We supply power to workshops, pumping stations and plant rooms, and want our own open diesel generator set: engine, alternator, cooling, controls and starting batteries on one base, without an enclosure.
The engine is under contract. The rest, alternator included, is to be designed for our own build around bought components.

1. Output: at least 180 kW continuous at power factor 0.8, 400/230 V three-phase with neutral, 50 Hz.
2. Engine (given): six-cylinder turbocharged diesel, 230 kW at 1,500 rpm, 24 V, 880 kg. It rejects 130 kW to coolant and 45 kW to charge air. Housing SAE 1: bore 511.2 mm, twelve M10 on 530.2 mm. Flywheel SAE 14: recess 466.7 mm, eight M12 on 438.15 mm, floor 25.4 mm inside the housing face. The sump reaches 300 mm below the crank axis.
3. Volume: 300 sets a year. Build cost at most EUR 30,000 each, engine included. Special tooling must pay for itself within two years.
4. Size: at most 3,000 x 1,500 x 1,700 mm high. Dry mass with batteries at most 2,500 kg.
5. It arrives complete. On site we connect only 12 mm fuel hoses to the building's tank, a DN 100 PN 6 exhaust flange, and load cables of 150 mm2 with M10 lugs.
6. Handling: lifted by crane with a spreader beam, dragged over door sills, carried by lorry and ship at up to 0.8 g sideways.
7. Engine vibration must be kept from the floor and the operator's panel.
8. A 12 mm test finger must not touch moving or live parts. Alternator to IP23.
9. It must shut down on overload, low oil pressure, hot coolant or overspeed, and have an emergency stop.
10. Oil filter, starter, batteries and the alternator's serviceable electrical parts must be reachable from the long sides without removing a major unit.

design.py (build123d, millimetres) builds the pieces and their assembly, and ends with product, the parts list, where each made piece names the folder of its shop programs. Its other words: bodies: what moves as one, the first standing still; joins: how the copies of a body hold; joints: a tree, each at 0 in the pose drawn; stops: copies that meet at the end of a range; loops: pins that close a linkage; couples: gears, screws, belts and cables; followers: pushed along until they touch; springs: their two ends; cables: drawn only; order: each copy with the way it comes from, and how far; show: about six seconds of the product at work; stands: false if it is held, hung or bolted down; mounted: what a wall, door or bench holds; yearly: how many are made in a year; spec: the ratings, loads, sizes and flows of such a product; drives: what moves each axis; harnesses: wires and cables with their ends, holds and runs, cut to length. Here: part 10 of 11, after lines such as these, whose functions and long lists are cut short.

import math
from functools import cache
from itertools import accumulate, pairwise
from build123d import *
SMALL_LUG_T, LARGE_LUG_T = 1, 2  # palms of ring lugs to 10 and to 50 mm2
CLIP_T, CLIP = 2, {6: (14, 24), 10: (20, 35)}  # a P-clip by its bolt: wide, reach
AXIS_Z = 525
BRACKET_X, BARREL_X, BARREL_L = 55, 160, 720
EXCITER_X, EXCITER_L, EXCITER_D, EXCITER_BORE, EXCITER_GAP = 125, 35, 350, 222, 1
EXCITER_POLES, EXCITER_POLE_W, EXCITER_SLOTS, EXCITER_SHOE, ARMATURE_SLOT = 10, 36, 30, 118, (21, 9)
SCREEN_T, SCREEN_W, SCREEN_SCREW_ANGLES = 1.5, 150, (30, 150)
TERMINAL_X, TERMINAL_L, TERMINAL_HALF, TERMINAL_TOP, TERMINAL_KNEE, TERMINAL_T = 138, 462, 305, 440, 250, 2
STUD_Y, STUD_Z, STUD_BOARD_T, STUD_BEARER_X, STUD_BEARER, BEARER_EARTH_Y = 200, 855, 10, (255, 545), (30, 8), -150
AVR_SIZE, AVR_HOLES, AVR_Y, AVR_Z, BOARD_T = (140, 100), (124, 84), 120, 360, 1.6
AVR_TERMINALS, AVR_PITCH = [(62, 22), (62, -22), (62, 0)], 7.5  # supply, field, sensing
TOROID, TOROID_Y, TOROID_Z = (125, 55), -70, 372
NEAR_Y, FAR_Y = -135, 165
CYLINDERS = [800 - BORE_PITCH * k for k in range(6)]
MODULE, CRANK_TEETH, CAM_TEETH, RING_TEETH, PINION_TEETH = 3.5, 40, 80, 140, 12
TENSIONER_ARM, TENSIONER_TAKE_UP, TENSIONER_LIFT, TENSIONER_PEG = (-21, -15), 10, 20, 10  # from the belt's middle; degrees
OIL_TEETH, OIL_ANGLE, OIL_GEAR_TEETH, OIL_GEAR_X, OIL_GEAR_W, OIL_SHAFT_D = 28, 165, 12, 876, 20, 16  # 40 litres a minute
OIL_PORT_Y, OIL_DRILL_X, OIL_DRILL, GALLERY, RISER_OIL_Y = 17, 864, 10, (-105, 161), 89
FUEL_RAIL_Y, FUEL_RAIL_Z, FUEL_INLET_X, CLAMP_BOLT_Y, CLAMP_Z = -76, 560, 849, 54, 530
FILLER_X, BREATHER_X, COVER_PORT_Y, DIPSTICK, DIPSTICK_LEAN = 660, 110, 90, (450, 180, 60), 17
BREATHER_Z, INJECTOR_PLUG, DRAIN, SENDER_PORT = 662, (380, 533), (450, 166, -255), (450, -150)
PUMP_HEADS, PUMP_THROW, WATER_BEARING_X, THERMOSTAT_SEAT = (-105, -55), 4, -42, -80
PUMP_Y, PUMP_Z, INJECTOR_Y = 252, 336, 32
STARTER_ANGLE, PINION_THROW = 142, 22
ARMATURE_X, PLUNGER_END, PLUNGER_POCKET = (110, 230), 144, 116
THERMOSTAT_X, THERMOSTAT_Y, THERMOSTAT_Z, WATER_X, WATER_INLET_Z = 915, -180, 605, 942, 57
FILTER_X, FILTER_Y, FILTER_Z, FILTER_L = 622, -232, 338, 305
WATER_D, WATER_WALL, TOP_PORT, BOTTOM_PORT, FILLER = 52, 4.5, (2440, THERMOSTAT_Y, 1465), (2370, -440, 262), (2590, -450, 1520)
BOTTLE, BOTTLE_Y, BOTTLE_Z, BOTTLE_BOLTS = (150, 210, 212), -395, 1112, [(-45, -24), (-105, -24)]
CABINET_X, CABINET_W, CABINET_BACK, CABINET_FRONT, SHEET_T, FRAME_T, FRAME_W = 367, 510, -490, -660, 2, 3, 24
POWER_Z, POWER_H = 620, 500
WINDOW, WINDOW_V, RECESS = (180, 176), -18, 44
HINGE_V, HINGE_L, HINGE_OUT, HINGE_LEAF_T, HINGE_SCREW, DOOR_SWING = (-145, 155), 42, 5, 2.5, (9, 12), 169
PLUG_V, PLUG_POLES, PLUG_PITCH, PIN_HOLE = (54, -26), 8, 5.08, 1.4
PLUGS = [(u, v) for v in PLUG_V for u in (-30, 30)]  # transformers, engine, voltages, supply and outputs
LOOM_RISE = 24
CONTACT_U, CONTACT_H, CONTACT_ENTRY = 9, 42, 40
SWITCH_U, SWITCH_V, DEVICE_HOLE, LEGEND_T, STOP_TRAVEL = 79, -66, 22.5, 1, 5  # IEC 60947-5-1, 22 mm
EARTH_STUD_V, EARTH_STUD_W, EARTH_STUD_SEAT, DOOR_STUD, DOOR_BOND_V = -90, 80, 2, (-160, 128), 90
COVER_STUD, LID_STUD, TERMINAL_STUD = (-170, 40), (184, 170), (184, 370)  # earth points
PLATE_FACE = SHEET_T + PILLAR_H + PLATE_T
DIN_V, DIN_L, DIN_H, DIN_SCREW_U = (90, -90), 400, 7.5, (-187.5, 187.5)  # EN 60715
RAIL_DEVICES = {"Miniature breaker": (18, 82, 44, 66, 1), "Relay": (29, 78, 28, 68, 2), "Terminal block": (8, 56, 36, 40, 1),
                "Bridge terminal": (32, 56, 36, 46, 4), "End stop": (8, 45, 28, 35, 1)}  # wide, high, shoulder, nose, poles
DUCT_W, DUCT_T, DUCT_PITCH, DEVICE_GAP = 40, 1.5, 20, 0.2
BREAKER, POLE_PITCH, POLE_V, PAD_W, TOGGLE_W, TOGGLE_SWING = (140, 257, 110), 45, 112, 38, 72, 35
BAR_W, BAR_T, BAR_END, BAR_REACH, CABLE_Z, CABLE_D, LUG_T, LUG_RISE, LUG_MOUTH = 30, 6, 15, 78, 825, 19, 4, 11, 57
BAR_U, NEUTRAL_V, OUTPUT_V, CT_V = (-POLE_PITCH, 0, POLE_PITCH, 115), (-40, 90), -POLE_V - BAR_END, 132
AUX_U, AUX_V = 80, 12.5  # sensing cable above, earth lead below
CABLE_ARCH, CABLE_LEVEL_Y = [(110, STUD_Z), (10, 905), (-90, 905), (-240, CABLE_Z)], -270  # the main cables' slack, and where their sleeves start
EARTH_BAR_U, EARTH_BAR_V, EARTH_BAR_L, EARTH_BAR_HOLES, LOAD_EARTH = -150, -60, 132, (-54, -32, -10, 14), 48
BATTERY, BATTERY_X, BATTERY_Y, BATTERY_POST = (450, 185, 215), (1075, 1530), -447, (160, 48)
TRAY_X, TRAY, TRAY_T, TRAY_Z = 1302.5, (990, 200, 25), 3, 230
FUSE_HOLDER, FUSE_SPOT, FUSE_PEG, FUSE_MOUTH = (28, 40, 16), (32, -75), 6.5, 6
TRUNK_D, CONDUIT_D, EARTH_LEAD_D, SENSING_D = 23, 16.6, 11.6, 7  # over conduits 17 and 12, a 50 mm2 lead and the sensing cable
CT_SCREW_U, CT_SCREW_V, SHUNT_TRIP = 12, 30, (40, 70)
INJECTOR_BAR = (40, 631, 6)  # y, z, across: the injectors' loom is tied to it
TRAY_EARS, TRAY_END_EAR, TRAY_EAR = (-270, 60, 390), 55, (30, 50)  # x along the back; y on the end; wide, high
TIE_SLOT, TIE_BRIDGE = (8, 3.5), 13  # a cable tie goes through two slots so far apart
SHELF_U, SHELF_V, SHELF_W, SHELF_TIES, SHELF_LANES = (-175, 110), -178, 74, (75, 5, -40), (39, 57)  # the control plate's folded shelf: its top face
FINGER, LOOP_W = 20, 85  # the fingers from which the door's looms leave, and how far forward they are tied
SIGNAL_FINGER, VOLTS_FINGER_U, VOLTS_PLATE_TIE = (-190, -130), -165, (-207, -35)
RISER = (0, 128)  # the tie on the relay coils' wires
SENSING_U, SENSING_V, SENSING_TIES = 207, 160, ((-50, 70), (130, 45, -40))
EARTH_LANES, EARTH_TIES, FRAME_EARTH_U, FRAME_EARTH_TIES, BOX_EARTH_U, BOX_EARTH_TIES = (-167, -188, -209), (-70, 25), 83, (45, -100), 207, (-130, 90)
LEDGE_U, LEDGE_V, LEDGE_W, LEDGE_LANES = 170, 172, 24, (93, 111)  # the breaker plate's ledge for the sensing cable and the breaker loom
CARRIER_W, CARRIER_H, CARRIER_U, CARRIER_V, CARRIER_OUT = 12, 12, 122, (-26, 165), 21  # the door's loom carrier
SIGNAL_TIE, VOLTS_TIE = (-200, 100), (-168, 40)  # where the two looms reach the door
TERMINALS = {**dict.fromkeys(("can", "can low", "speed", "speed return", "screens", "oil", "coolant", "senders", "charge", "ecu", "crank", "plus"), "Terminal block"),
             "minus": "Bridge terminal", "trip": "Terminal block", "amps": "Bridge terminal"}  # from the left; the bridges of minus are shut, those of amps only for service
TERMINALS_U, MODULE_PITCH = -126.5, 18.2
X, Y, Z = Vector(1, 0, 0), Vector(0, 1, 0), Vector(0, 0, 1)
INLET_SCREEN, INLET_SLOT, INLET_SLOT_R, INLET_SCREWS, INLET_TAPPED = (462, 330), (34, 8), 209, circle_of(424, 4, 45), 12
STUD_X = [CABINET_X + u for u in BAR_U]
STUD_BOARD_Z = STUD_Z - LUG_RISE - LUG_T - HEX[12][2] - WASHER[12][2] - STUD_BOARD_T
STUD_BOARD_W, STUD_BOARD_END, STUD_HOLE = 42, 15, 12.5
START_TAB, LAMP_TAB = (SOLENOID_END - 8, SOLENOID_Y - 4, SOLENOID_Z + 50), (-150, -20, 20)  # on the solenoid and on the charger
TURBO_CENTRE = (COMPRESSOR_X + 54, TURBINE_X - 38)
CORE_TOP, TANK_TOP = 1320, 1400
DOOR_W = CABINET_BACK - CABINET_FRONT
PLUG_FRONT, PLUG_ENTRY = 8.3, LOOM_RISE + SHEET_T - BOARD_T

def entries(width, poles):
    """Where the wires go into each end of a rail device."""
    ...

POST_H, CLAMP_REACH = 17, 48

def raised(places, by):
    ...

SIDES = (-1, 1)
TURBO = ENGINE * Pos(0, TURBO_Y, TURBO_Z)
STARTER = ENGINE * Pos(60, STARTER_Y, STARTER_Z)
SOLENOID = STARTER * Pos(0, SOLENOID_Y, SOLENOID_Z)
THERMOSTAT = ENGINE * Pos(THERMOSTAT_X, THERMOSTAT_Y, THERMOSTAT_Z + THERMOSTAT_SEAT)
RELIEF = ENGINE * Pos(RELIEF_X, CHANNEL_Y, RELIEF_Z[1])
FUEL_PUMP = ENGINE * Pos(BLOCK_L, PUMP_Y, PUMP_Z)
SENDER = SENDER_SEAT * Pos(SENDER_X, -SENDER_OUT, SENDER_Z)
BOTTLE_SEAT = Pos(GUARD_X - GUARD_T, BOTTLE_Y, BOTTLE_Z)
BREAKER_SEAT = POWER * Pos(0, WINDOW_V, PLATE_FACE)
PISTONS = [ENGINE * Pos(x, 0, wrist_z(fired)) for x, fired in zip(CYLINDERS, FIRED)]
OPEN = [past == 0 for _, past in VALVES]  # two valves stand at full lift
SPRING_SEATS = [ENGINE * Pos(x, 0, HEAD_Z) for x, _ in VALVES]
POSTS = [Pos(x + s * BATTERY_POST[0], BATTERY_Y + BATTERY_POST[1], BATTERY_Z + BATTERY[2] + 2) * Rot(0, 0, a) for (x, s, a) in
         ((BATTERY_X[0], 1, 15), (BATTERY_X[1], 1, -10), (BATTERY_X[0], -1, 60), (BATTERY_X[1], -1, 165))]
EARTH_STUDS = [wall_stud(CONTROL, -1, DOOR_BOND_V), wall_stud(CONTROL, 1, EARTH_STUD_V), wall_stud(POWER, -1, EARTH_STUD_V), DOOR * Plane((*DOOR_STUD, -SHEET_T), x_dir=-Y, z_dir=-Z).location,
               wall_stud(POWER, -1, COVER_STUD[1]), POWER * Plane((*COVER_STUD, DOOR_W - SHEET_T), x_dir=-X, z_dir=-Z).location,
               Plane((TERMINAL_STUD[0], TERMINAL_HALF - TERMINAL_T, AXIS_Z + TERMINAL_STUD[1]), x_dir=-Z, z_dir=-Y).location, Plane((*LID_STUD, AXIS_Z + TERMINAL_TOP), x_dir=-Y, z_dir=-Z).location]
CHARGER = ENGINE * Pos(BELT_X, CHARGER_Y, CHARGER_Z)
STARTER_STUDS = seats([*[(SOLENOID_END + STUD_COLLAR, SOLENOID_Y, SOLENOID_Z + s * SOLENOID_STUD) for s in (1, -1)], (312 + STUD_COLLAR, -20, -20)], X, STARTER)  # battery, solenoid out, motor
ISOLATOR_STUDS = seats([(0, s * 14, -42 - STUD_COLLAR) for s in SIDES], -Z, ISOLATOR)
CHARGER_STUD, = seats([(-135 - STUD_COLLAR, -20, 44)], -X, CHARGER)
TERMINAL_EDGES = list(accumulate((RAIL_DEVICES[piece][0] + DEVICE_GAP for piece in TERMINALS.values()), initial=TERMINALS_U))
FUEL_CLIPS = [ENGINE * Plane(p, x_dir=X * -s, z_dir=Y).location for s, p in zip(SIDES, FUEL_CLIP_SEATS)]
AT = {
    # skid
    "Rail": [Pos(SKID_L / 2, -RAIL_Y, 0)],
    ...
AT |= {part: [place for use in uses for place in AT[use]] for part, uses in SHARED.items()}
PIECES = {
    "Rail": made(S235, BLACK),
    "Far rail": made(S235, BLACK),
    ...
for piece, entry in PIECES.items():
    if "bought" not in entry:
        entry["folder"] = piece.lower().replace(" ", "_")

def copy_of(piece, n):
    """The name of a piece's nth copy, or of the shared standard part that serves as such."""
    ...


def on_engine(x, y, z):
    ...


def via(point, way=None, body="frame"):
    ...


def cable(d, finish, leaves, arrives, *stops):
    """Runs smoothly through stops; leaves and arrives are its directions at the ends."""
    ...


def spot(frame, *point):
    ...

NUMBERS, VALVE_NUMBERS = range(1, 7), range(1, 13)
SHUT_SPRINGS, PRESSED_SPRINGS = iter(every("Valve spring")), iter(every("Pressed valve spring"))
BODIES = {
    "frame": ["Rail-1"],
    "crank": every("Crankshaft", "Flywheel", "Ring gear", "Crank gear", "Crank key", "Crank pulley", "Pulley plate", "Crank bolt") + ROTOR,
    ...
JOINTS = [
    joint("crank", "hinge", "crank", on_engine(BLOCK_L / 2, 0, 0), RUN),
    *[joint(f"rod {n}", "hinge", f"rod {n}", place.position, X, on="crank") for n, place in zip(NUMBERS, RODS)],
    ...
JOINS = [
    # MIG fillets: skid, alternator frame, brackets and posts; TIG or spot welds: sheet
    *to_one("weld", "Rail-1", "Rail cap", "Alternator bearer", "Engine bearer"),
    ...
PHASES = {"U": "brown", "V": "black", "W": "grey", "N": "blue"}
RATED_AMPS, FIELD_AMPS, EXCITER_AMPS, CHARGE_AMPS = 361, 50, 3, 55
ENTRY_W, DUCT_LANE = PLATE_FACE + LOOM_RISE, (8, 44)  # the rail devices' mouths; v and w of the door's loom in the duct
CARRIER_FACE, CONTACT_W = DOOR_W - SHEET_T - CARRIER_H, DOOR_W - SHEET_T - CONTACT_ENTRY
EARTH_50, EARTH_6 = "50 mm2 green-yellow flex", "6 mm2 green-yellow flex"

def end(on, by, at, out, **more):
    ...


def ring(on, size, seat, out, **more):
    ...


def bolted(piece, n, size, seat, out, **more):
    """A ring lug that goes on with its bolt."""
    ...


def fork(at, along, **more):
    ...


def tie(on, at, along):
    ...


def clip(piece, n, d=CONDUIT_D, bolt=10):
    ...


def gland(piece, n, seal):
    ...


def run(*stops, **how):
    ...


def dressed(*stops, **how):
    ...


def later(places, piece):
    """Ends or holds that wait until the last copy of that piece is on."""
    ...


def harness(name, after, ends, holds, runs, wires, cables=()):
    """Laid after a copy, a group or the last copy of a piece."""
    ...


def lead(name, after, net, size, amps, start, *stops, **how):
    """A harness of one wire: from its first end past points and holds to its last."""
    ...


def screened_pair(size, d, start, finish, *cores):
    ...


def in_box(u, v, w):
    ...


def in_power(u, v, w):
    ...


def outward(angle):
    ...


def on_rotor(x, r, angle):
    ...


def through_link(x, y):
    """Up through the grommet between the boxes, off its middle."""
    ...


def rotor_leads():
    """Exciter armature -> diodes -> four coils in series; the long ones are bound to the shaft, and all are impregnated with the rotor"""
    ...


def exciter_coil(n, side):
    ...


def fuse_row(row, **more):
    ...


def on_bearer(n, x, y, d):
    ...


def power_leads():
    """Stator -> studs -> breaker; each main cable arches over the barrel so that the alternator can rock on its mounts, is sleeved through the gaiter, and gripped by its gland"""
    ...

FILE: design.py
def regulator_looms():
    """Fuse block -> transformer -> regulator -> the exciter's ten coils in series"""
    def socket(ref):
        return {"board": "Regulator board-1", "ref": ref, "out": -Y}

    def winding(z):
        return end("Regulator transformer-1", "lead", (face, TOROID_Y + 30, z), -X, row=Z, pitch=5)

    face, middle, slot = TERMINAL_X + TERMINAL_L - TERMINAL_T - TOROID[1], AXIS_Z + AVR_Z, 70.75
    supply, under, behind, edge = middle + AVR_TERMINALS[0][1], STUD_BOARD_Z - STUD_BEARER[1] - 3, STUD_Y + STUD_BOARD_W / 2 + 3, STUD_BOARD_Z + STUD_BOARD_T / 2
    ties = {"front": tie("Stud bearer-2", (STUD_BEARER_X[1], 105, under), Y), "rear": tie("Stud bearer-1", (STUD_BEARER_X[0], 100, under), Y),
            **{f"board {n}": tie("Stud board-1", (x, behind, edge), X) for n, x in enumerate((sum(STUD_X[2:]) / 2, STUD_X[0] - 27), 1)}}
    return [
        *[lead(f"Exciter link {n}", "Exciter coil", f"X{n}", "1 mm2 white silicone", EXCITER_AMPS, exciter_coil(n, -1),
               on_rotor(EXCITER_X + EXCITER_L + 27, 133, 90 + 360 / EXCITER_POLES * (n - 0.5)), exciter_coil(n + 1, 1)) for n in range(1, EXCITER_POLES)],
        harness("Exciter field pair", "Inlet screen", later({"regulator": socket("J2")}, "Regulator screw") | {"first coil": exciter_coil(1, 1), "last coil": exciter_coil(EXCITER_POLES, -1)},
                later(ties, "Regulator screw") | {"screen": tie("Inlet screen-1", on_rotor(BARREL_X + SCREEN_T + 3, INLET_SLOT_R, slot), outward(slot))},
                [run("regulator", (577, 25, 850), (572, 30, 812), (558, 60, under), "front", cover="sleeve"),
                 dressed("front", (STUD_BEARER_X[1], 160, under), (515, 190, under), (515, behind, under), (495, behind, edge), "board 1", "board 2", (280, behind, edge), (280, behind, under - 10),
                         (STUD_BEARER_X[0], 160, under), "rear", (STUD_BEARER_X[0], 45, under), (240, 35, 780), (166, 78, 748), "screen", cover="sleeve"),
                 run("screen", (180, 45, 690), (192, 22, 668), "first coil"), run("screen", (178, 62, 680), (192, 66, 652), "last coil")],
                [["RAIL", "regulator.1", "first coil.1", "1 mm2 red silicone", EXCITER_AMPS], ["FIELD", "regulator.2", "last coil.1", "1 mm2 blue silicone", EXCITER_AMPS]]),
        harness("Regulator loom", "Transformer bolt", {"fuses": fuse_row("regulator"), "sensing": socket("J3"), "primary": winding(middle - 10)},
                {"first": on_bearer(2, 7, 145, 6.2), "second": on_bearer(2, 7, 60, 6.2)},
                [run("fuses", (548, 228, 880), (552, 185, 850), "first", "second"), run("second", (556, 22, 835), (572, 14, 872), "sensing"), run("second", (535, 15, 840), (515, -20, 868), "primary")],
                [["PHASE", "fuses.1", "sensing.1", "1 mm2 brown silicone", 0.01], ["PHASE", "fuses.2", "primary.1", "1 mm2 brown silicone", 1.1],
                 ["STAR", "fuses.3", "primary.2", "1 mm2 blue silicone", 1.1], ["STAR", "fuses.4", "sensing.2", "1 mm2 blue silicone", 0.01]]),
        harness("Transformer secondary", "Transformer bolt", {"secondary": winding(supply), "regulator": socket("J1")}, {},
                [run("secondary", (520, -20, supply), (540, 8, supply), (575, 16, supply), "regulator", cover="twisted")],
                [[net, f"secondary.{n}", f"regulator.{n}", "1 mm2 white silicone", 2.8] for n, net in enumerate("LN", 1)]),
    ]


def module(n, side, poles=1, **more):
    """The upper (1) or lower (-1) mouths of so many miniature breakers, from number n."""
    at = spot(modules[n - 1], (poles - 1) * MODULE_PITCH / 2, side * RAIL_DEVICES["Miniature breaker"][1] / 2, LOOM_RISE - DIN_H)
    return end(copy_of("Miniature breaker", n + (poles - 1) // 2), "ferrule", at, Z * side, row=X, pitch=MODULE_PITCH, **more)


def relay(n, mark):
    """The coil, A1 and A2, is at the top; the contact, 11 and 14, at the bottom."""
    width, height = RAIL_DEVICES["Relay"][:2]
    u, side = {"coil": (0, 1), "11": (-width / 4, -1), "14": (width / 4, -1)}[mark]
    return end(copy_of("Relay", n), "ferrule", spot(AT["Relay"][n - 1], u, side * height / 2, LOOM_RISE - DIN_H), Z * side, row=X, pitch=width / 2)


def terminal(name, side, poles=1, skip=0, **more):
    """The upper (1) or lower (-1) mouths of so many poles of the terminal strip, from the block of that name."""
    pieces = list(TERMINALS.values())
    strip = [(key, copy_of(piece, pieces[:k + 1].count(piece)), sum(TERMINAL_EDGES[k:k + 2]) / 2 + u)
             for k, (key, piece) in enumerate(TERMINALS.items()) for u in entries(RAIL_DEVICES[piece][0], RAIL_DEVICES[piece][4])]
    taken = strip[[pole[0] for pole in strip].index(name) + skip:][:poles]
    left, right, (pitch, height) = taken[0][2], taken[-1][2], RAIL_DEVICES["Terminal block"][:2]
    return end(taken[(poles - 1) // 2][1], "ferrule", in_box((left + right) / 2, DIN_V[1] + side * height / 2, ENTRY_W), Z * side, row=X, pitch=(right - left) / (poles - 1) if poles > 1 else pitch, **more)


def into_duct(mouth, v, w):
    """The corners from a rail device's mouth through the duct's nearest slot to a lane in it."""
    u, side = mouth["at"].X - CABINET_X, -mouth["out"].Z
    slot = round(u / DUCT_PITCH) * DUCT_PITCH
    return [mouth["at"] + mouth["out"] * 11, in_box(slot, side * (DUCT_W / 2 + 5), w), in_box(slot, v, w)]


def panel_wires():
    """Laid on the bench: 24 V to miniature breakers 5 to 7, from 6 and 7 to the relays' contacts, and on to the terminals"""
    feed, top = [*into_duct(terminal("plus", 1), -10, 30), in_box(-DUCT_PITCH, 10, 30)], module(7, 1)
    table = [("Fuel feed", "B6", module(6, -1), relay(1, "11"), 4), ("Start feed", "B7", module(7, -1), relay(2, "11"), 4), ("Trip feed", "B7", relay(2, "11"), relay(3, "11"), 1),
             ("Fuel output", "ECU", relay(1, "14"), terminal("ecu", 1), 4), ("Start output", "CRANK", relay(2, "14"), terminal("crank", 1), 4), ("Trip output", "SHUNT", relay(3, "14"), terminal("trip", 1), 1),
             ("Screen link", "GND", terminal("screens", 1), terminal("minus", 1, skip=2), 0)]
    lanes = [(v, w) for v in (-3, -8) for w in (27.5, 31, 34.5, 38)]
    return [lead("Supply feed", "End stop", "B+", "4 mm2 red flex", 9, terminal("plus", 1), *feed, (feed[-1][0], top["at"].Y, top["at"].Z + 22), top["at"] + Z * 22, top, dressed=True),
            *[lead(f"Supply link {n - 4}", "End stop", "B+", "4 mm2 red flex", 5, module(n + 1, 1), *[module(n, 1, 2)["at"] + Vector(u, 0, v) for u, v in ((14, 34), (0, 49), (-14, 34))], module(n, 1)) for n in (5, 6)],  # in twin ferrules
            *[lead(name, "End stop", net, "1.5 mm2 red flex" if amps else "1.5 mm2 black flex", amps, a, *into_duct(a, *lane), *into_duct(b, *lane)[::-1], b, dressed=True, **{"in": "Wire duct-1"})
              for (name, net, a, b, amps), lane in zip(table, lanes)]]


def sensing_cable():
    """The generator's volts, in a sheath of their own: tied to the control plate on the bench, then fed through the grommet and the gland to the fuse block"""
    w, x, z = PLATE_FACE + SENSING_D / 2, CABINET_X + AUX_U, CABLE_Z + AUX_V
    sides = {f"side {n}": tie("Control plate-1", in_box(SENSING_U, v, w), Z) for n, v in enumerate(SENSING_TIES[0], 1)}
    tops = {f"top {n}": tie("Control plate-1", in_box(u, SENSING_V, w), X) for n, u in enumerate(SENSING_TIES[1], 1)}
    beyond = {"bearer 1": on_bearer(2, -10, 85, SENSING_D), "bearer 2": on_bearer(2, -10, -55, EARTH_LEAD_D), "gland": gland("Small gland", 2, 8),
              "ledge": tie("Breaker plate-1", in_power(LEDGE_U, LEDGE_V + SENSING_D / 2, LEDGE_LANES[0]), X)}
    return harness(
        "Sensing cable", "End stop",
        later({"fuses": fuse_row("controller"), "sheath": fork((STUD_BEARER_X[1] - 10, 165, STUD_BOARD_Z + 12), Y + Z * 0.4, by="strip")}, "Plate screw")
        | {"sheath end": fork(in_box(-70, SENSING_V, w), X, by="strip"), "breakers": module(1, 1, 4)},
        later(beyond, "Plate screw") | sides | tops,
        [run("fuses", (538, 232, 888), (535, 195, 855), "sheath"), run("sheath", "bearer 1", "bearer 2"), run("bearer 2", (505, -115, 830), (462, -170, 842), (x, CABLE_LEVEL_Y, z + 2), "gland", cover="conduit 8"),
         run("gland", (x - 3, -550, z - 6), (x, -575, 808), (472, -583, 793), "ledge", (572, -596, 818), *through_link(4.4, 2.2), in_box(SENSING_U, -135, 70), in_box(SENSING_U, -90, w + 10), *sides,
             in_box(SENSING_U - 15, SENSING_V - 25, w), *tops, "sheath end"),
         dressed("sheath end", in_box(-85, SENSING_V, w), in_box(-133, SENSING_V + 10, ENTRY_W), "breakers")],
        [[f"SENSE {net}", f"{a}.{n}", f"{b}.{n}", f"1 mm2 {colour} silicone", 0.01] for a, b in (("fuses", "sheath"), ("sheath end", "breakers")) for n, (net, colour) in enumerate(PHASES.items(), 1)],
        [{"kind": "4x1 silicone cable", "d": SENSING_D, "from": "sheath", "to": "sheath end", "cores": [[f"SENSE {net}", str(n), str(n), colour, 0.01] for n, (net, colour) in enumerate(PHASES.items(), 1)]}])

def breaker_loom():
    """The current transformers, whose S2 are linked in twin ferrules, and the shunt trip"""
    row, v, w = WINDOW_V + CT_V + CT_SCREW_V, LEDGE_V + 4.5, LEDGE_LANES[1]
    low, high = through_link(-4, 0)
    shelf = (SHELF_V + 4.5, SHELF_LANES[1])
    amps, trip = terminal("amps", -1, 4), terminal("minus", -1, 2, 3)
    return harness(
        "Breaker loom", "Plate screw",
        {**{f"CT{n}": end(copy_of("Current transformer", n), "ferrule", spot(place, 0, CT_SCREW_V, BAR_T / 2 + 27), -Y, row=-X, pitch=2 * CT_SCREW_U) for n, place in enumerate(AT["Current transformer"], 1)},
         "shunt trip": end("Breaker-1", "ferrule", spot(BREAKER_SEAT, BREAKER[0] / 2 + 6, *SHUNT_TRIP), X, row=Z, pitch=8), "amps": amps, "trip": trip},
        {"V": fork(in_power(BAR_U[1] + 22, row, w), X), "W": fork(in_power(BAR_U[2] + 22, row, w), X), "ledge": tie("Breaker plate-1", in_power(LEDGE_U, v, w), X),
         "shelf": tie("Control plate-1", in_box(SHELF_TIES[0], *shelf), X)},
        [*[dressed(f"CT{n}", in_power(u, row, w), at) for n, (u, at) in enumerate(zip(BAR_U, "VVW"), 1)], dressed("V", "W", in_power(95, row, w), in_power(125, v, w), "ledge", cover="ties"),
         dressed("shunt trip", in_power(115, WINDOW_V + SHUNT_TRIP[0], PLATE_FACE + SHUNT_TRIP[1]), in_power(138, v, w), "ledge", cover="sleeve"),
         dressed("ledge", (low.X, CABINET_BACK - w, POWER_Z + v), low - Z * 20, high, in_box(140, *shelf), "shelf", cover="ties"),
         *[dressed("shelf", in_box(mouth["at"].X - CABINET_X, *shelf), mouth["at"] - Z * 20, name) for name, mouth in (("amps", amps), ("trip", trip))]],
        [*[[f"CT{n}", f"CT{n}.1", f"amps.{n}", f"1.5 mm2 {PHASES[net]} flex", 4.5] for n, net in enumerate("UVW", 1)],
         *[["CT COMMON", a, b, "1.5 mm2 white flex", 4.5] for a, b in pairwise(("CT1.2", "CT2.2", "CT3.2", "amps.4"))],
         ["GND", "trip.1", "shunt trip.1", "1 mm2 black flex", 1], ["SHUNT", "trip.2", "shunt trip.2", "1 mm2 red flex", 1]])


def earth_stud(n, out):
    return ring(copy_of("Earth stud", n), 6, EARTH_STUDS[n - 1] * Pos(0, 0, EARTH_STUD_SEAT), out, after=copy_of("Bonding washer", n))


def earth_leads():
    """Each has a bolt of its own on bare metal, under a toothed washer; a cover's lead lets it be set down beside its box"""
    def way(n):
        return bolted("Earth bar bolt", n, 6, earth_ways[n - 1], -Z, mm2=6 if n < 3 else 50)  # DIN 46234, 6-6 and 6-50

    def to_bar(n, v, w):
        """Along a lane under the breaker, behind the load's cables."""
        return [*[tie("Breaker plate-1", in_power(u, v, w), X) for u in EARTH_TIES[::-1]], in_power(EARTH_BAR_U + EARTH_BAR_HOLES[n - 1], v, w), way(n)]

    thick, thin, x, z = PLATE_FACE + 6, PLATE_FACE + 2.5, CABINET_X + AUX_U, CABLE_Z - AUX_V
    return [
        lead("Skid strap", "Foot bolt", "PE", EARTH_50, 0, bolted("Earth bolt", 1, 10, earth_lugs[0], X), (795, 475, 150), (760, 460, 255), (640, 480, 275), bolted("Earth bolt", 2, 10, earth_lugs[1], Y)),
        lead("Frame earth", "Panel nut", "PE", EARTH_50, 0, bolted("Bearer earth bolt", 1, 8, bearer_lug[0], -X - Y * 0.5, fitted_in_place=True), (x, -200, z + 10), (x, -270, z), gland("Small gland", 1, 8) | {"after": "@breaker plate"},
             in_power(AUX_U, z - POWER_Z, 56), in_power(AUX_U, 125, 56), in_power(FRAME_EARTH_U, 70, thick), *[tie("Breaker plate-1", in_power(FRAME_EARTH_U, v, thick), Z) for v in FRAME_EARTH_TIES],
             in_power(FRAME_EARTH_U, EARTH_LANES[0], thick), *to_bar(4, EARTH_LANES[0], thick), dressed=True),
        lead("Neutral link", "Earth bar-1", "N>PE", EARTH_50, 0, bolted("Neutral bolt", 1, 8, neutral_lug[0], X), in_power(170, WINDOW_V + NEUTRAL_V[0], 65), in_power(170, -120, thick),
             in_power(170, EARTH_LANES[1], thick), *to_bar(3, EARTH_LANES[1], thick), dressed=True),
        lead("Control box earth", "Plate screw", "PE", EARTH_6, 0, earth_stud(2, -Z), in_box(246, -130, EARTH_STUD_W), *through_link(3, -5.2)[::-1], in_power(BOX_EARTH_U, 115, thin),
             *[tie("Breaker plate-1", in_power(BOX_EARTH_U, v, thin), Z) for v in BOX_EARTH_TIES[::-1]], in_power(BOX_EARTH_U, -175, thin), in_power(175, EARTH_LANES[2], thin), *to_bar(2, EARTH_LANES[2], thin), dressed=True),
        lead("Breaker box earth", "Plate screw", "PE", EARTH_6, 0, way(1), in_power(-208, -115, 30), in_power(-235, -135, 65), earth_stud(3, -Z)),
        lead("Cover earth", "Earth stud-6", "PE", EARTH_6, 0, earth_stud(5, -Z), in_power(-235, -50, 95), in_power(-200, -85, 125), in_power(-172, -40, 155), earth_stud(6, -Z)),
        lead("Lid earth", "Earth stud-8", "PE", EARTH_6, 0, earth_stud(7, -Z), *[(LID_STUD[0], y, z) for y, z in ((280, 835), (220, 830), (150, 880), (120, 935))], earth_stud(8, -Y)),
    ]


def controller(n):
    """J1 takes the transformers, J2 the engine, J3 the volts, J4 the supply, the coils and the switches."""
    plug = AT["Controller plug"][n - 1]
    return end("Controller board-1", f"pluggable {PLUG_PITCH} {PLUG_POLES}", spot(plug, 0, PLUG_FRONT, PLUG_ENTRY), plug.y_axis.direction, row=plug.x_axis.direction,
               ref=f"J{n}", drawn=copy_of("Controller plug", n), keyed="by coding pins")


def on_carrier(u, v, d, along):
    return tie("Loom carrier-1", in_box(u, v, CARRIER_FACE - d / 2), along)


def hung(places):
    """The looms are laid on the control plate on the bench; what is on the door waits until this hangs open."""
    return places | later({name: place for name, place in places.items() if place.get("on", place.get("tie")) in BODIES["door"]}, "Hinge screw")


def contacts(n, side):
    """The upper (1) or lower (-1) mouths of the selector's (1) or the stop button's (2) two contacts."""
    return end(copy_of("Contact block", n), "ferrule", in_box(SIDES[n - 1] * SWITCH_U, SWITCH_V + side * CONTACT_H / 2, CONTACT_W), Z * side, row=X, pitch=2 * CONTACT_U)


def door_loom():
    """24 V and signals: out of the duct, up beside the hinge in a spiral wrap, and round the controller; two wires on one pin share a twin ferrule"""
    (low, high), (finger_u, finger_v), coils_v, under = CARRIER_V, SIGNAL_FINGER, RISER[1] + 26, SWITCH_V - 44
    singles = {"minus": (terminal("minus", 1), -45), "senders": (terminal("oil", 1, 4), -82), "supply": (module(5, -1), -102)}
    pairs = {"speed": (terminal("speed", 1, 2), -135), "can": (terminal("can", 1, 2), -155)}
    ducted = singles | pairs  # each with the place where it joins the loom
    amps, duct = terminal("amps", 1, 4), {"in": "Wire duct-1"}
    ends = {**{name: mouth for name, (mouth, _) in ducted.items()}, "amps": amps, **{name: relay(n, "coil") for n, name in enumerate(("fuel", "start", "trip"), 1)}, **{f"J{n}": controller(n) for n in (1, 2, 4)},
            "selector in": contacts(1, -1), "selector out": contacts(1, 1), "stop in": contacts(2, -1), "stop out": contacts(2, 1)}
    holds = {**{f"{name} fork": fork(in_box(u, *DUCT_LANE), X) for name, (_, u) in {"coils": (None, -25), **ducted}.items()},
             "riser": tie("Control plate-1", in_box(*RISER, PLATE_FACE + 3.5), Z), "fuel fork": fork(in_box(22, coils_v, ENTRY_W), X), "start fork": fork(in_box(54, coils_v, ENTRY_W), X),
             "finger": tie("Control plate-1", in_box(finger_u - 8, finger_v, LOOP_W), Y), "door": on_carrier(*SIGNAL_TIE, 16, Z),
             "top 1": on_carrier(-135, high, 14.5, X), "top 2": on_carrier(-65, high, 14.5, X), "top 3": on_carrier(-10, high, 12.5, X), "top 4": on_carrier(85, high, 7.5, X),
             "side 1": on_carrier(CARRIER_U, 120, 7.5, Z), "side 2": on_carrier(CARRIER_U, 30, 8, Z), "stop fork": fork(in_box(CARRIER_U, 5, CARRIER_FACE - 4), Z),
             "foot 1": on_carrier(70, low, 8.5, X), "J4 fork": fork(in_box(52, low, CARRIER_FACE - 4.5), X), "foot 2": on_carrier(5, low, 6, X)}
    runs = [
        dressed("amps", *into_duct(amps, *DUCT_LANE), "coils fork"), *[dressed(name, *into_duct(mouth, *DUCT_LANE), f"{name} fork") for name, (mouth, _) in singles.items()],
        *[dressed(name, into_duct(mouth, *DUCT_LANE)[-1], f"{name} fork") for name, (mouth, _) in pairs.items()],
        dressed("coils fork", *[f"{name} fork" for name in ducted], **duct),
        dressed("coils fork", in_box(RISER[0], *DUCT_LANE), in_box(RISER[0], DIN_V[0], ENTRY_W), "riser", in_box(RISER[0], coils_v, ENTRY_W - 10), "fuel fork", "start fork", cover="ties"),
        *[dressed(f"{at} fork", (ends[name]["at"].X, *in_box(0, coils_v, ENTRY_W)[1:]), name) for at, name in (("fuel", "fuel"), ("start", "start"), ("start", "trip"))],
        dressed("can fork", in_box(-240, *DUCT_LANE), in_box(-240, -55, 36), in_box(finger_u - 8, finger_v, 26), "finger", cover="ties"),
        run("finger", in_box(-190, -110, 140), in_box(-188, -55, 135), in_box(-195, 5, 110), "door", cover="spiral"),
        dressed("door", in_box(SIGNAL_TIE[0], high, CARRIER_FACE - 8), "top 1", "top 2", "top 3", "top 4", in_box(CARRIER_U, high, CARRIER_FACE - 4), "side 1", "side 2", "stop fork",
                in_box(CARRIER_U, low, CARRIER_FACE - 4.5), "foot 1", "J4 fork", "foot 2", cover="ties"),
        *[dressed(at, in_box(PLUGS[n - 1][0], v, DOOR_W - SHEET_T - LOOM_RISE), f"J{n}") for at, n, v in (("top 2", 1, high), ("J4 fork", 4, low))], run("top 3", in_box(18, high - 12, CARRIER_FACE - 10), "J2"),
        run("side 2", in_box(105, -8, 138), in_box(SWITCH_U + 4, -22, CONTACT_W), "stop out"),
        dressed("stop fork", in_box(CARRIER_U, -40, CONTACT_W), in_box(CARRIER_U, under, CONTACT_W), in_box(SWITCH_U, under, CONTACT_W), "stop in"),
        run("foot 2", in_box(-25, low, 132), in_box(-62, -16, CONTACT_W), "selector out"),
        dressed("foot 2", in_box(-15, low, CARRIER_FACE - 3), in_box(-40, under, CONTACT_W), in_box(-SWITCH_U, under, CONTACT_W), "selector in")]
    red, blue, black = (f"0.75 mm2 {colour} flex" for colour in ("red", "blue", "black"))
    wires = [
        *[[f"CT{n}", f"amps.{n}", f"J1.{2 * n - 1}", f"1.5 mm2 {PHASES[net]} flex", 4.5] for n, net in enumerate("UVW", 1)], ["CT COMMON>GND", "amps.4", "J1.7", "1.5 mm2 white flex", 4.5],
        ["OIL", "senders.1", "J2.3", blue, 0.02], ["COOLANT", "senders.2", "J2.4", blue, 0.02], ["SENDERS>GND", "senders.3", "J2.1", black, 0.04], ["CHARGE", "senders.4", "J2.2", blue, 0.2],
        # the selector switches the controller and the coils; the stop button opens the supply of the fuel and start coils
        ["B5", "supply.1", "selector in.1", red, 0.7], ["BATTERY", "selector out.1", "J4.1", red, 0.5], ["BATTERY", "selector out.1", "stop in.2", red, 0.2], ["BATTERY", "stop in.2", "trip.1", red, 0.06],
        ["RUN", "stop out.2", "fuel.1", red, 0.12], ["RUN", "fuel.1", "start.1", red, 0.06], ["GND", "minus.1", "J4.6", black, 0.7],
        # the controller switches the coils to minus, and reads the other contact of each switch
        *[[name.upper(), f"{name}.2", f"J4.{n}", blue, 0.06] for n, name in enumerate(("fuel", "start", "trip"), 2)],
        ["SELECTOR", "J4.5", "selector out.2", blue, 0.01], ["GND", "J4.6", "selector in.2", black, 0.01], ["FUSED", "J4.7", "stop out.1", blue, 0.01], ["STOP", "J4.8", "stop in.1", blue, 0.01]]
    return harness("Door loom", "End stop", hung(ends), hung(holds), runs, wires,
                   [screened_pair(0.25, 4.7, "speed", "J2", ("PICKUP", "1", "5"), ("GND", "2", "6")), screened_pair(0.25, 4.7, "can", "J2", ("CANH", "1", "7"), ("CANL", "2", "8"))])


def volts_loom():
    """400 V to the controller, and the door's earth, in a sleeve and on a way apart from the signals"""
    (u, v), low, shelf, w = VOLTS_TIE, CARRIER_V[0], SHELF_V + 5, CARRIER_FACE - 4
    mouths, lane = module(1, -1, 4), DUCT_W / 2 + 7
    return harness(
        "Volts loom", "End stop", hung({"breakers": mouths, "J3": controller(3), "box": earth_stud(1, -Z), "door earth": earth_stud(4, -Z)}),
        hung({"plate": tie("Control plate-1", in_box(*VOLTS_PLATE_TIE, PLATE_FACE + 5), Z), "finger": tie("Control plate-1", in_box(VOLTS_FINGER_U, shelf, LOOP_W), Y), "door": on_carrier(u, v, 10, Z),
              "side": on_carrier(-CARRIER_U, 20, 8, Z), "foot": on_carrier(-75, low, 8, X)}),
        [dressed("breakers", in_box(mouths["at"].X - CABINET_X, lane, ENTRY_W), in_box(VOLTS_PLATE_TIE[0], lane + 4, PLATE_FACE + 5), "plate"),
         run("box", in_box(-240, 50, 65), in_box(-214, 18, 24), "plate"),
         dressed("plate", in_box(VOLTS_PLATE_TIE[0], -55, PLATE_FACE + 5), in_box(VOLTS_FINGER_U, -85, ENTRY_W + 4), in_box(VOLTS_FINGER_U, shelf, ENTRY_W + 4), "finger", cover="sleeve"),
         run("finger", in_box(-150, -155, 140), in_box(-130, -90, 125), in_box(-150, -35, 110), "door", cover="sleeve"),
         run("door", "door earth"),
         dressed("door", in_box(u, v + 45, w), in_box(-CARRIER_U, v + 45, w), "side", in_box(-CARRIER_U, low, w), "foot", cover="sleeve"), dressed("foot", in_box(PLUGS[2][0], low, w), "J3")],
        [*[[net, f"breakers.{n}", f"J3.{2 * n - 1}", f"0.75 mm2 {colour} flex 600 V", 0.01] for n, (net, colour) in enumerate(zip(("L1", "L2", "L3", "N"), PHASES.values()), 1)],
         ["PE", "box.1", "door earth.1", EARTH_6, 0]])


def sealed(piece, n=1, top=52, **more):
    place = AT[piece][n - 1]
    return end(copy_of(piece, n), "Superseal 2", spot(place, 0, 0, top), place.z_axis.direction, row=place.x_axis.direction, **more)


def fuse_tab(side):
    return end("Feed fuse-1", "spade 6.3", spot(AT["Feed fuse"][0], side * FUSE_MOUTH, FUSE_HOLDER[1] / 2, FUSE_HOLDER[2] / 2), AT["Feed fuse"][0].y_axis.direction)


def engine_harness():
    """In corrugated conduit along the engine's near side; its ferrules go through the gland from outside, and both screens are earthed at their terminals only."""
    shelf = (SHELF_V + 7.5, SHELF_LANES[0])
    ends = {"supply": terminal("ecu", -1, 5), "senders": terminal("oil", -1, 4), "speed": terminal("speed", -1, 2), "can": terminal("can", -1, 2),
            "control unit": end("Engine control unit-1", "Deutsch 6", spot(control_unit[0], -50, 58, -25), Y, row=X), "pickup": sealed("Speed pickup"), "oil": sealed("Oil pressure sender"), "coolant": sealed("Coolant sender"),
            "start": end("Starter solenoid-1", "spade 6.3", spot(STARTER, *START_TAB), X), "battery": ring("Starter solenoid-1", 10, STARTER_STUDS[0], Z * 0.9 - Y),
            "earth": bolted("Earth bolt", 3, 10, block_earth[0], Z - X), "fuse": fuse_tab(1),
            "charger": ring("Charger-1", 10, CHARGER_STUD, Z - Y * 0.3), "lamp": end("Charger-1", "spade 6.3", spot(CHARGER, *LAMP_TAB), -X)}
    holds = {**{f"shelf {n}": tie("Control plate-1", in_box(u, *shelf), X) for n, u in enumerate(SHELF_TIES, 1)}, "gland": gland("Conduit gland", 1, 10), "barrel": clip("Trunk clip", 1, TRUNK_D, 6),
             **{name: clip("Harness clip", n) for n, name in enumerate(("strap 1", "strap 2", "far strap 1", "far strap 2", "block", "housing"), 1)},
             "starter": clip("Small clip", 1, bolt=6), "charger clip": clip("Small clip", 2, bolt=6), "tray": tie("Battery tray-1", (TRAY_X + TRAY[0] / 2 + 3, BATTERY_Y + TRAY_END_EAR, TRAY_Z + TRAY_EAR[1] - TIE_BRIDGE), Y),
             "rear fork": fork((985, -275, 712), (1, -0.3, 0.1)), "oil fork": fork(clip("Harness clip", 2)["at"] + X * 30, X), "starter fork": fork(clip("Small clip", 1, bolt=6)["at"] + X * 30, X), "solenoid fork": fork((1488, -322, 790), (-0.1, 0.3, 1)),
             "earth fork": fork((1745, -235, 545), (1, 0.3, -0.5)), "charger fork": fork((2108, -388, 905), (-0.3, 0.3, 1)), "lamp fork": fork((2045, -372, 930), (-1, 0.3, 0))}
    runs = [
        *[dressed(name, in_box(ends[name]["at"].X - CABINET_X, *shelf), at) for name, at in (("supply", "shelf 2"), ("senders", "shelf 3"), ("speed", "shelf 3"), ("can", "shelf 3"))],
        dressed("shelf 3", "shelf 2", "shelf 1", cover="ties"), run("shelf 1", in_box(125, -174, 42), "gland", cover="ties"),
        run("gland", (555, -390, 880), (650, -290, 770), "barrel", "rear fork", cover="conduit 17"),
        run("rear fork", (1025, -235, 745), (1027, -130, 800), "housing", (1018, 130, 805), (1002, 230, 760), (1025, 282, 735), "far strap 1", "far strap 2",
            (1260, 290, 760), (1340, 305, 795), (1385, 290, 804), "control unit", cover="conduit 12"),
        run("housing", (1035, 60, 850), (1075, 50, 915), (1120, 10, 920), "pickup", cover="conduit 7"),
        run("rear fork", "strap 1", "strap 2", "oil fork", "starter", "starter fork", cover="conduit 12"),
        run("starter fork", (1514, -268, 748), (1581, -262, 740), (1640, -258, 660), (1690, -250, 582), "earth fork", cover="conduit 13"),
        run("earth fork", "block", (1900, -260, 490), (1945, -330, 516), (1997, -390, 636), (2050, -395, 745), "charger clip", "charger fork", cover="conduit 12"),
        run("oil fork", (1195, -310, 760), (1220, -327, 768), "oil", cover="sleeve"),
        run("starter fork", (1452, -315, 670), (1488, -325, 685), (1492, -328, 745), "solenoid fork"), run("solenoid fork", (1465, -285, 828), "battery"), run("solenoid fork", (1488, -280, 835), (1475, -245, 828), "start"),
        run("earth fork", (1768, -212, 510), "earth", cover="sleeve"), run("earth fork", (1800, -260, 480), (1808, -320, 320), "tray", (1806, -440, 290), "fuse", cover="sleeve"),
        run("charger fork", (2085, -382, 932), "lamp fork"), run("lamp fork", (2025, -350, 945), (2040, -335, 935), "charger"), run("lamp fork", (2005, -350, 910), (1998, -325, 880), "lamp"),
        run("charger fork", (2075, -335, 965), (2070, -320, 1040), (2105, -345, 1062), (2095, -335, 1010), "coolant", cover="white sleeve")]
    wires = [
        ["ECU", "supply.1", "control unit.1", "1.5 mm2 red flex", 4], ["CRANK", "supply.2", "start.1", "1.5 mm2 yellow flex", 4], ["B+", "supply.3", "fuse.1", "4 mm2 red flex", 9],
        ["GND", "supply.4", "earth.1", "4 mm2 black flex", 9], ["GND", "supply.5", "control unit.2", "1.5 mm2 black flex", 4],
        ["OIL", "senders.1", "oil.1", "0.75 mm2 blue silicone", 0.02], ["COOLANT", "senders.2", "coolant.1", "0.75 mm2 green silicone", 0.02],
        *[["SENDERS", "senders.3", f"{name}.2", "0.75 mm2 black silicone", 0.02] for name in ("oil", "coolant")],
        ["CHARGE", "senders.4", "lamp.1", "1 mm2 white silicone", 0.2], ["BATTERY+", "charger.1", "battery.1", "10 mm2 red silicone", CHARGE_AMPS]]
    return harness("Engine harness", "Tray bolt", ends, holds, runs, wires,
                   [screened_pair(0.34, 5.1, "speed", "pickup", ("PICKUP", "1", "1"), ("GND", "2", "2")), screened_pair(0.34, 5.1, "can", "control unit", ("CANH", "1", "3"), ("CANL", "2", "4"))])


def injector_looms():
    """From the engine's control unit to the socket in the cover's gasket, and inside along the bar over the rockers"""
    (x, z), (bar_y, bar_z, across) = INJECTOR_PLUG, INJECTOR_BAR
    pins = [(f"INJECTOR {n}{sign}", n, k, 2 * n - 2 + k, colour) for n in NUMBERS for k, (sign, colour) in enumerate((("+", "orange"), ("-", "white")), 1)]
    middle = CYLINDERS.index(x) + 1
    ties = {f"tie {n}": tie("Rocker shaft-1", on_engine(at + math.copysign(16, x - at), bar_y - across, bar_z), X) for n, at in zip(NUMBERS, CYLINDERS) if n != middle}
    ties |= {name: tie("Rocker shaft-1", on_engine(x + 30 * s, bar_y - across, bar_z), X) for name, s in zip(("rear", "front"), SIDES)}
    return [
        harness("Injector lead", "Fuel clip bolt", {"control unit": end("Engine control unit-1", "Deutsch 12", spot(control_unit[0], 50, 58, -25), Y, row=X), "cover": end("Cover gasket-1", "Deutsch 12", on_engine(x, 176, z), Y, row=X)},
                {"manifold": clip("Harness clip", 7)}, [run("control unit", (1515, 305, 835), "manifold", (1550, 285, 1045), "cover", cover="conduit 12")],
                [[net, f"control unit.{pin}", f"cover.{pin}", f"1 mm2 {colour} flex", 2] for net, _, _, pin, colour in pins]),
        harness("Injector loom", "Engine block-1", {"socket": end("Cover gasket-1", "mould", on_engine(x, 150, z), -Y), **{f"injector {n}": sealed("Injector", n, 200, keyed="by the length of its branch") for n in NUMBERS}},
                {"fork": fork(on_engine(x, bar_y + 10, bar_z - 8), Y), **ties},
                [dressed("socket", on_engine(x, 105, z), on_engine(x, 105, bar_z - 8), "fork"), dressed("fork", on_engine(x, INJECTOR_Y, bar_z - 8), f"injector {middle}", cover="twisted"),
                 *[dressed("fork", on_engine(x, bar_y - across, bar_z - 8), on_engine(x + 16 * s, bar_y - across, bar_z), name, *[f"tie {n}" for n in numbers])
                   for name, s, numbers in (("rear", -1, NUMBERS[middle:]), ("front", 1, NUMBERS[middle - 2::-1]))],
                 *[dressed(f"tie {n}", on_engine(at, INJECTOR_Y, bar_z), f"injector {n}", cover="twisted") for n, at in zip(NUMBERS, CYLINDERS) if n != middle]],
                [[net, f"socket.{pin}", f"injector {n}.{k}", f"1 mm2 {colour} PTFE", 2] for net, n, k, pin, colour in pins])]


def battery_leads():
    """They carry 600 A for the seconds of a start, and the charger's current without end."""
    def post(k, battery, clamp):
        return end(battery, "screw", spot(POSTS[k], CLAMP_REACH, 0, POST_H / 2), POSTS[k].x_axis.direction, drawn=clamp)

    ears = [tie("Battery tray-1", (TRAY_X + x, BATTERY_Y + TRAY[1] / 2 + EARTH_LEAD_D / 2, TRAY_Z + TRAY_EAR[1] - TIE_BRIDGE), X) for x in TRAY_EARS]
    black = "50 mm2 black flex"
    return [
        lead("Battery link", "Negative clamp-2", "MIDDLE", "50 mm2 red flex", CHARGE_AMPS, post(0, "Battery-1", "Positive clamp-1"), post(3, "Battery-2", "Negative clamp-2")),
        harness("Positive lead", "Tray bolt", {"post": post(1, "Battery-2", "Positive clamp-2"), "solenoid": ring("Starter solenoid-1", 10, raised(STARTER_STUDS, SMALL_LUG_T)[0], -Y), "fuse": fuse_tab(-1)}, {},
                [run("post", (1795, -405, 510), (1710, -345, 650), (1600, -330, 735), (1490, -298, 783), "solenoid"), run("post", (1785, -420, 440), (1806, -440, 365), "fuse", cover="sleeve")],
                [["BATTERY+", "post.1", "solenoid.1", black, CHARGE_AMPS], ["BATTERY+", "post.1", "fuse.1", "4 mm2 red flex", 9]]),
        lead("Negative lead", "Tray bolt", "BATTERY-", black, CHARGE_AMPS, post(2, "Battery-1", "Negative clamp-1"), (958, -322, 425), (965, -335, 310), *ears, (1790, -335, 290), (1850, -420, 320), (1870, -485, 345),
             ring("Isolator-1", 10, ISOLATOR_STUDS[0], X - Z)),
        lead("Engine earth", "Tray bolt", "GND", black, CHARGE_AMPS, ring("Isolator-1", 10, ISOLATOR_STUDS[1], X), (1890, -460, 419), (1860, -320, 400), (1805, -225, 405),
             bolted("Earth bolt", 3, 10, earth_lugs[2], -Z)),
        lead("Starter link", "Fuel clip bolt", "MOTOR", "35 mm2 white silicone", 0, ring("Starter solenoid-1", 10, STARTER_STUDS[1], -Y), (1480, -290, 755), (1505, -302, 700), (1505, -300, 640), (1525, -288, 605),
             ring("Starter motor-1", 10, STARTER_STUDS[2], -Y * 0.5 - Z)),
    ]


# Supplies: the stator, 400/230 V, 361 A; the regulator, from phase U and the neutral through the fuse block and its 90 V transformer, 36 V, 3 A; two batteries in series, 24 V, 600 A while cranking;
# the charger, 28 V, 55 A. The controller, the engine's control unit and the relays take 24 V, 6 A each at most, through the feed fuse and miniature breakers 5 to 7.
#   Power: stator leads -> studs -> main cables -> transformers -> breaker, whose lower poles take the load's lugs; the star point -> neutral bar -> neutral link -> earth bar.
#   Sensing: studs -> fuse feeds -> fuse block -> regulator loom -> regulator; fuse block -> sensing cable -> miniature breakers 1 to 4 -> volts loom -> controller.
#   Exciter field: regulator -> exciter field pair. Main field: each phase of the exciter armature -> a diode in the plus plate and a reverse diode in the minus plate -> four coils, with the varistor across them.
#   Starter: positive lead -> solenoid, whose disc bridges its studs once the pinion is in mesh -> starter link -> motor; back by the block, the engine earth, the master switch and the negative lead.
#   Engine harness: the feed fuse and the block; the control unit, from the fuel relay, and its CAN pair; the solenoid, from the start relay; oil pressure, coolant and speed; the charger's lamp tab, and its stud to the solenoid's.
#   Breaker loom: the three current transformers, and the shunt trip from the trip relay. Door loom: the controller, the selector, the stop button and the relays' coils.
#   Injectors: the engine's control unit -> injector lead -> the socket in the cover's gasket -> injector loom.
#   Earth: skid -> alternator frame -> terminal box lid; alternator frame -> earth bar -> breaker box -> its cover; earth bar -> control box -> door.
#   Both fans are driven by the crank, and no door opens on a bare conductor over 24 V without a tool.
HARNESSES = [*rotor_leads(), *power_leads(), *regulator_looms(), *panel_wires(), sensing_cable(), breaker_loom(), *earth_leads(), door_loom(), volts_loom(), engine_harness(), *injector_looms(), *battery_leads()]

BLACK_LINE, WHITE_LINE, ROPE = "black rubber", "#e4e2e0 plastic", "#6d6f70 plastic"
TURBO_OIL_X = sum(TURBO_CENTRE) / 2


def through_clip(place, d, way):
    centre = Vector(spot(place, CLIP[10][1], 0, (d + CLIP_T) / 2))
    return [via(centre + way * s * 10, way) for s in SIDES]


CABLES = [
    # the batteries' rope handles
    *[cable(7, ROPE, -Z, Z, *[(TRAY_X + s * 457, BATTERY_Y + y, z) for y, z in ((50, 428), (46, 375), (0, 335), (-46, 375), (-50, 428))]) for s in SIDES],
    cable(8, BLACK_LINE, -Z, Y, spot(SENDER, 0, 0, -30), (1262, -318, 600), (1380, -300, 538), (1500, -280, 518), (1585, -262, 575), (1615, -225, 668), on_engine(SENDER_PORT[0], SENDER_PORT[1], GALLERY[1])),
    # the crankcase's breather
    cable(22, BLACK_LINE, Y, -Z, on_engine(BREATHER_X, COVER_PORT_Y + 60, BREATHER_Z), (1275, 250, 1150), (1255, 322, 960), (1270, 320, 600), (1290, 250, 300)),
    # oil to and from the turbocharger
    cable(8, BLACK_LINE, -X, -Z, on_engine(FILTER_X - 52, FILTER_Y, FILTER_Z + 12), (1620, -250, 850), (1500, -285, 865), (1470, -295, 985), (1505, -315, 1070), (1502, -340, 1200), (1490, -300, 1254), spot(TURBO, TURBO_OIL_X, 0, 52)),
    cable(18, BLACK_LINE, -Z, Y, spot(TURBO, TURBO_OIL_X, 0, -52), (1455, -268, 1000), (1462, -250, 900), on_engine(330, NEAR_Y, 300)),
    # coolant: the thermostat's vent and the overflow
    cable(12, BLACK_LINE, Z, -Z, on_engine(THERMOSTAT_X + 34, THERMOSTAT_Y - 23, THERMOSTAT_Z - 72), (2124, -212, 1130), (2114, -228, 1390), (2190, -232, 1465), (2490, -232, 1470), (2570, -240, TANK_TOP)),
    cable(9, WHITE_LINE, -Y, X, spot(BOTTLE_SEAT, -BOTTLE[0] / 2, -28, BOTTLE[2] + 16), (2160, -505, 1365), (2250, -535, 1440), (2340, -528, 1508), (2450, -475, 1510), (FILLER[0] - 48, FILLER[1], FILLER[2] - 17)),
    # fuel: union -> filter -> pump -> rail, and the leak-off back
    cable(16, BLACK_LINE, -Y, X, spot(unions[0], 0, 0, -45), (1590, 330, 290), *through_clip(FUEL_CLIPS[0], 16, Z), (1572, 240, 790), spot(AT["Fuel filter"][0], -50, 85, 0)),
    cable(12, BLACK_LINE, X, X, spot(AT["Fuel filter"][0], 50, 85, 0), spot(FUEL_PUMP, -175, 0, 0)),
    cable(6, "steel", Y, -Y, spot(FUEL_PUMP, PUMP_HEADS[1], 95, 0), (2015, 392, 920), (2017, 310, 1065), on_engine(FUEL_INLET_X, FAR_Y, FUEL_RAIL_Z)),
    cable(6, "steel", Y, Z, spot(FUEL_PUMP, PUMP_HEADS[0], 95, 0), (1985, 382, 874), via((2015, 392, 920), Z)),
    cable(16, BLACK_LINE, Y, Y, spot(FUEL_PUMP, -80, 54, 0), (1965, 390, 815), (1925, 380, 735), (1860, 260, 680), *through_clip(FUEL_CLIPS[1], 16, -Z), (1750, 330, 290), spot(unions[1], 0, 0, -45)),
]

product = {
    "name": "Open diesel generator set, 200 kW",
    "yearly": 300,
    "pieces": PIECES,
    "bodies": BODIES,
    "joins": JOINS,
    "joints": JOINTS,

    "stops": [
        {"joint": "door", "at": 0, "between": ["Door seal-1", "Door rim-1"]},
        {"joint": "door", "at": DOOR_SWING, "between": ["Hinge screw-5", "Hinge screw-1"]},  # the door has no stay: it swings until these heads meet
        *[{"joint": "breaker", "at": at, "between": ["Breaker toggle-1", "Breaker-1"]} for at in (0, TOGGLE_SWING)],
        {"joint": "stop button", "at": STOP_TRAVEL, "between": ["Stop button-1", "Stop button body-1"]},
        {"joint": "solenoid", "at": 0, "between": ["Solenoid plunger-1", "Starter motor-1"]},
        {"joint": "solenoid", "at": PINION_THROW, "between": ["Solenoid plunger-1", "Starter solenoid-1"]},
        {"joint": "thermostat", "at": 0, "between": ["Thermostat valve-1", "Thermostat-1"]},
        {"joint": "relief valve", "at": 0, "between": ["Relief plunger-1", "Oil cooler-1"]},
        {"joint": "tensioner", "at": 0, "between": ["Tensioner pulley-1", "Belt-1"]},
        {"joint": "tensioner", "at": TENSIONER_LIFT, "between": ["Tensioner arm-1", "Tensioner-1"]},
    ],
    "loops": [{"between": [f"piston {n}", f"rod {n}"], "at": list(place.position), "axis": list(X)} for n, place in zip(NUMBERS, PISTONS)],
    "couples": [  # the starter's pinion drives the ring gear at 12 to 140 only while it is thrown in, so the two are no couple
        {"follows": "camshaft", "drive": "crank", "ratio": -CRANK_TEETH / CAM_TEETH, "between": ["Cam gear-1", "Crank gear-1"]},
        {"follows": "fuel pump", "drive": "camshaft", "ratio": -CAM_TEETH / CRANK_TEETH, "between": ["Pump gear-1", "Cam gear-1"]},
        {"follows": "oil pump", "drive": "crank", "ratio": -CRANK_TEETH / OIL_TEETH, "between": ["Oil drive gear-1", "Crank gear-1"]},
        {"follows": "oil idler", "drive": "oil pump", "ratio": -1, "between": ["Oil pump idler-1", "Oil pump gear-1"]},
        *[{"follows": name, "drive": "crank", "between": [wheel, "Crank pulley-1"], "belt": "Belt-1"} for name, wheel in (("fan", "Fan hub-1"), ("charger", "Charger rotor-1"), ("water pump", "Water pump rotor-1"))],
        {"follows": "idler", "drive": "crank", "between": ["Tensioner pulley-1", "Crank pulley-1"], "belt": "Belt-1", "crossed": True},
    ],
    "followers": [
        *[f for n in VALVE_NUMBERS for f in (
            {"joint": f"tappet {n}", "between": [f"Tappet-{n}", "Camshaft-1"], "toward": -1},
            {"joint": f"rocker {n}", "between": [f"Rocker-{n}", f"Pushrod-{n}"], "toward": -1},
            {"joint": f"valve {n}", "between": [f"Valve-{n}", f"Rocker-{n}"], "toward": 1})],
        *[{"joint": f"plunger {n}", "between": [f"Pump plunger-{n}", "Fuel pump shaft-1"], "toward": -1} for n in (1, 2)],  # the feed pressure pushes them down
        {"joint": "shift lever", "between": ["Shift lever-1", "Solenoid plunger-1"], "toward": -1},
        {"joint": "starter pinion", "between": ["Starter pinion-1", "Shift lever-1"], "toward": -1},
    ],
    "springs": [
        *[{"copy": next(PRESSED_SPRINGS if up else SHUT_SPRINGS), "from": ["frame", list(seat.position)], "to": [f"valve {n}", list(retainer.position)]}
          for n, seat, retainer, up in zip(VALVE_NUMBERS, SPRING_SEATS, retainers, OPEN)],
        {"copy": "Plunger spring-1", "from": ["solenoid", spot(SOLENOID, PLUNGER_POCKET, 0, 0)], "to": ["frame", spot(SOLENOID, PLUNGER_END + PINION_THROW, 0, 0)]},
        {"copy": "Thermostat spring-1", "from": ["frame", spot(THERMOSTAT, 0, 0, -31)], "to": ["thermostat", spot(THERMOSTAT, 0, 0, -1.5)]},
        {"copy": "Relief spring-1", "from": ["frame", list(AT["Relief spring"][0].position)], "to": ["relief valve", spot(RELIEF, 0, 0, -16)]},
    ],
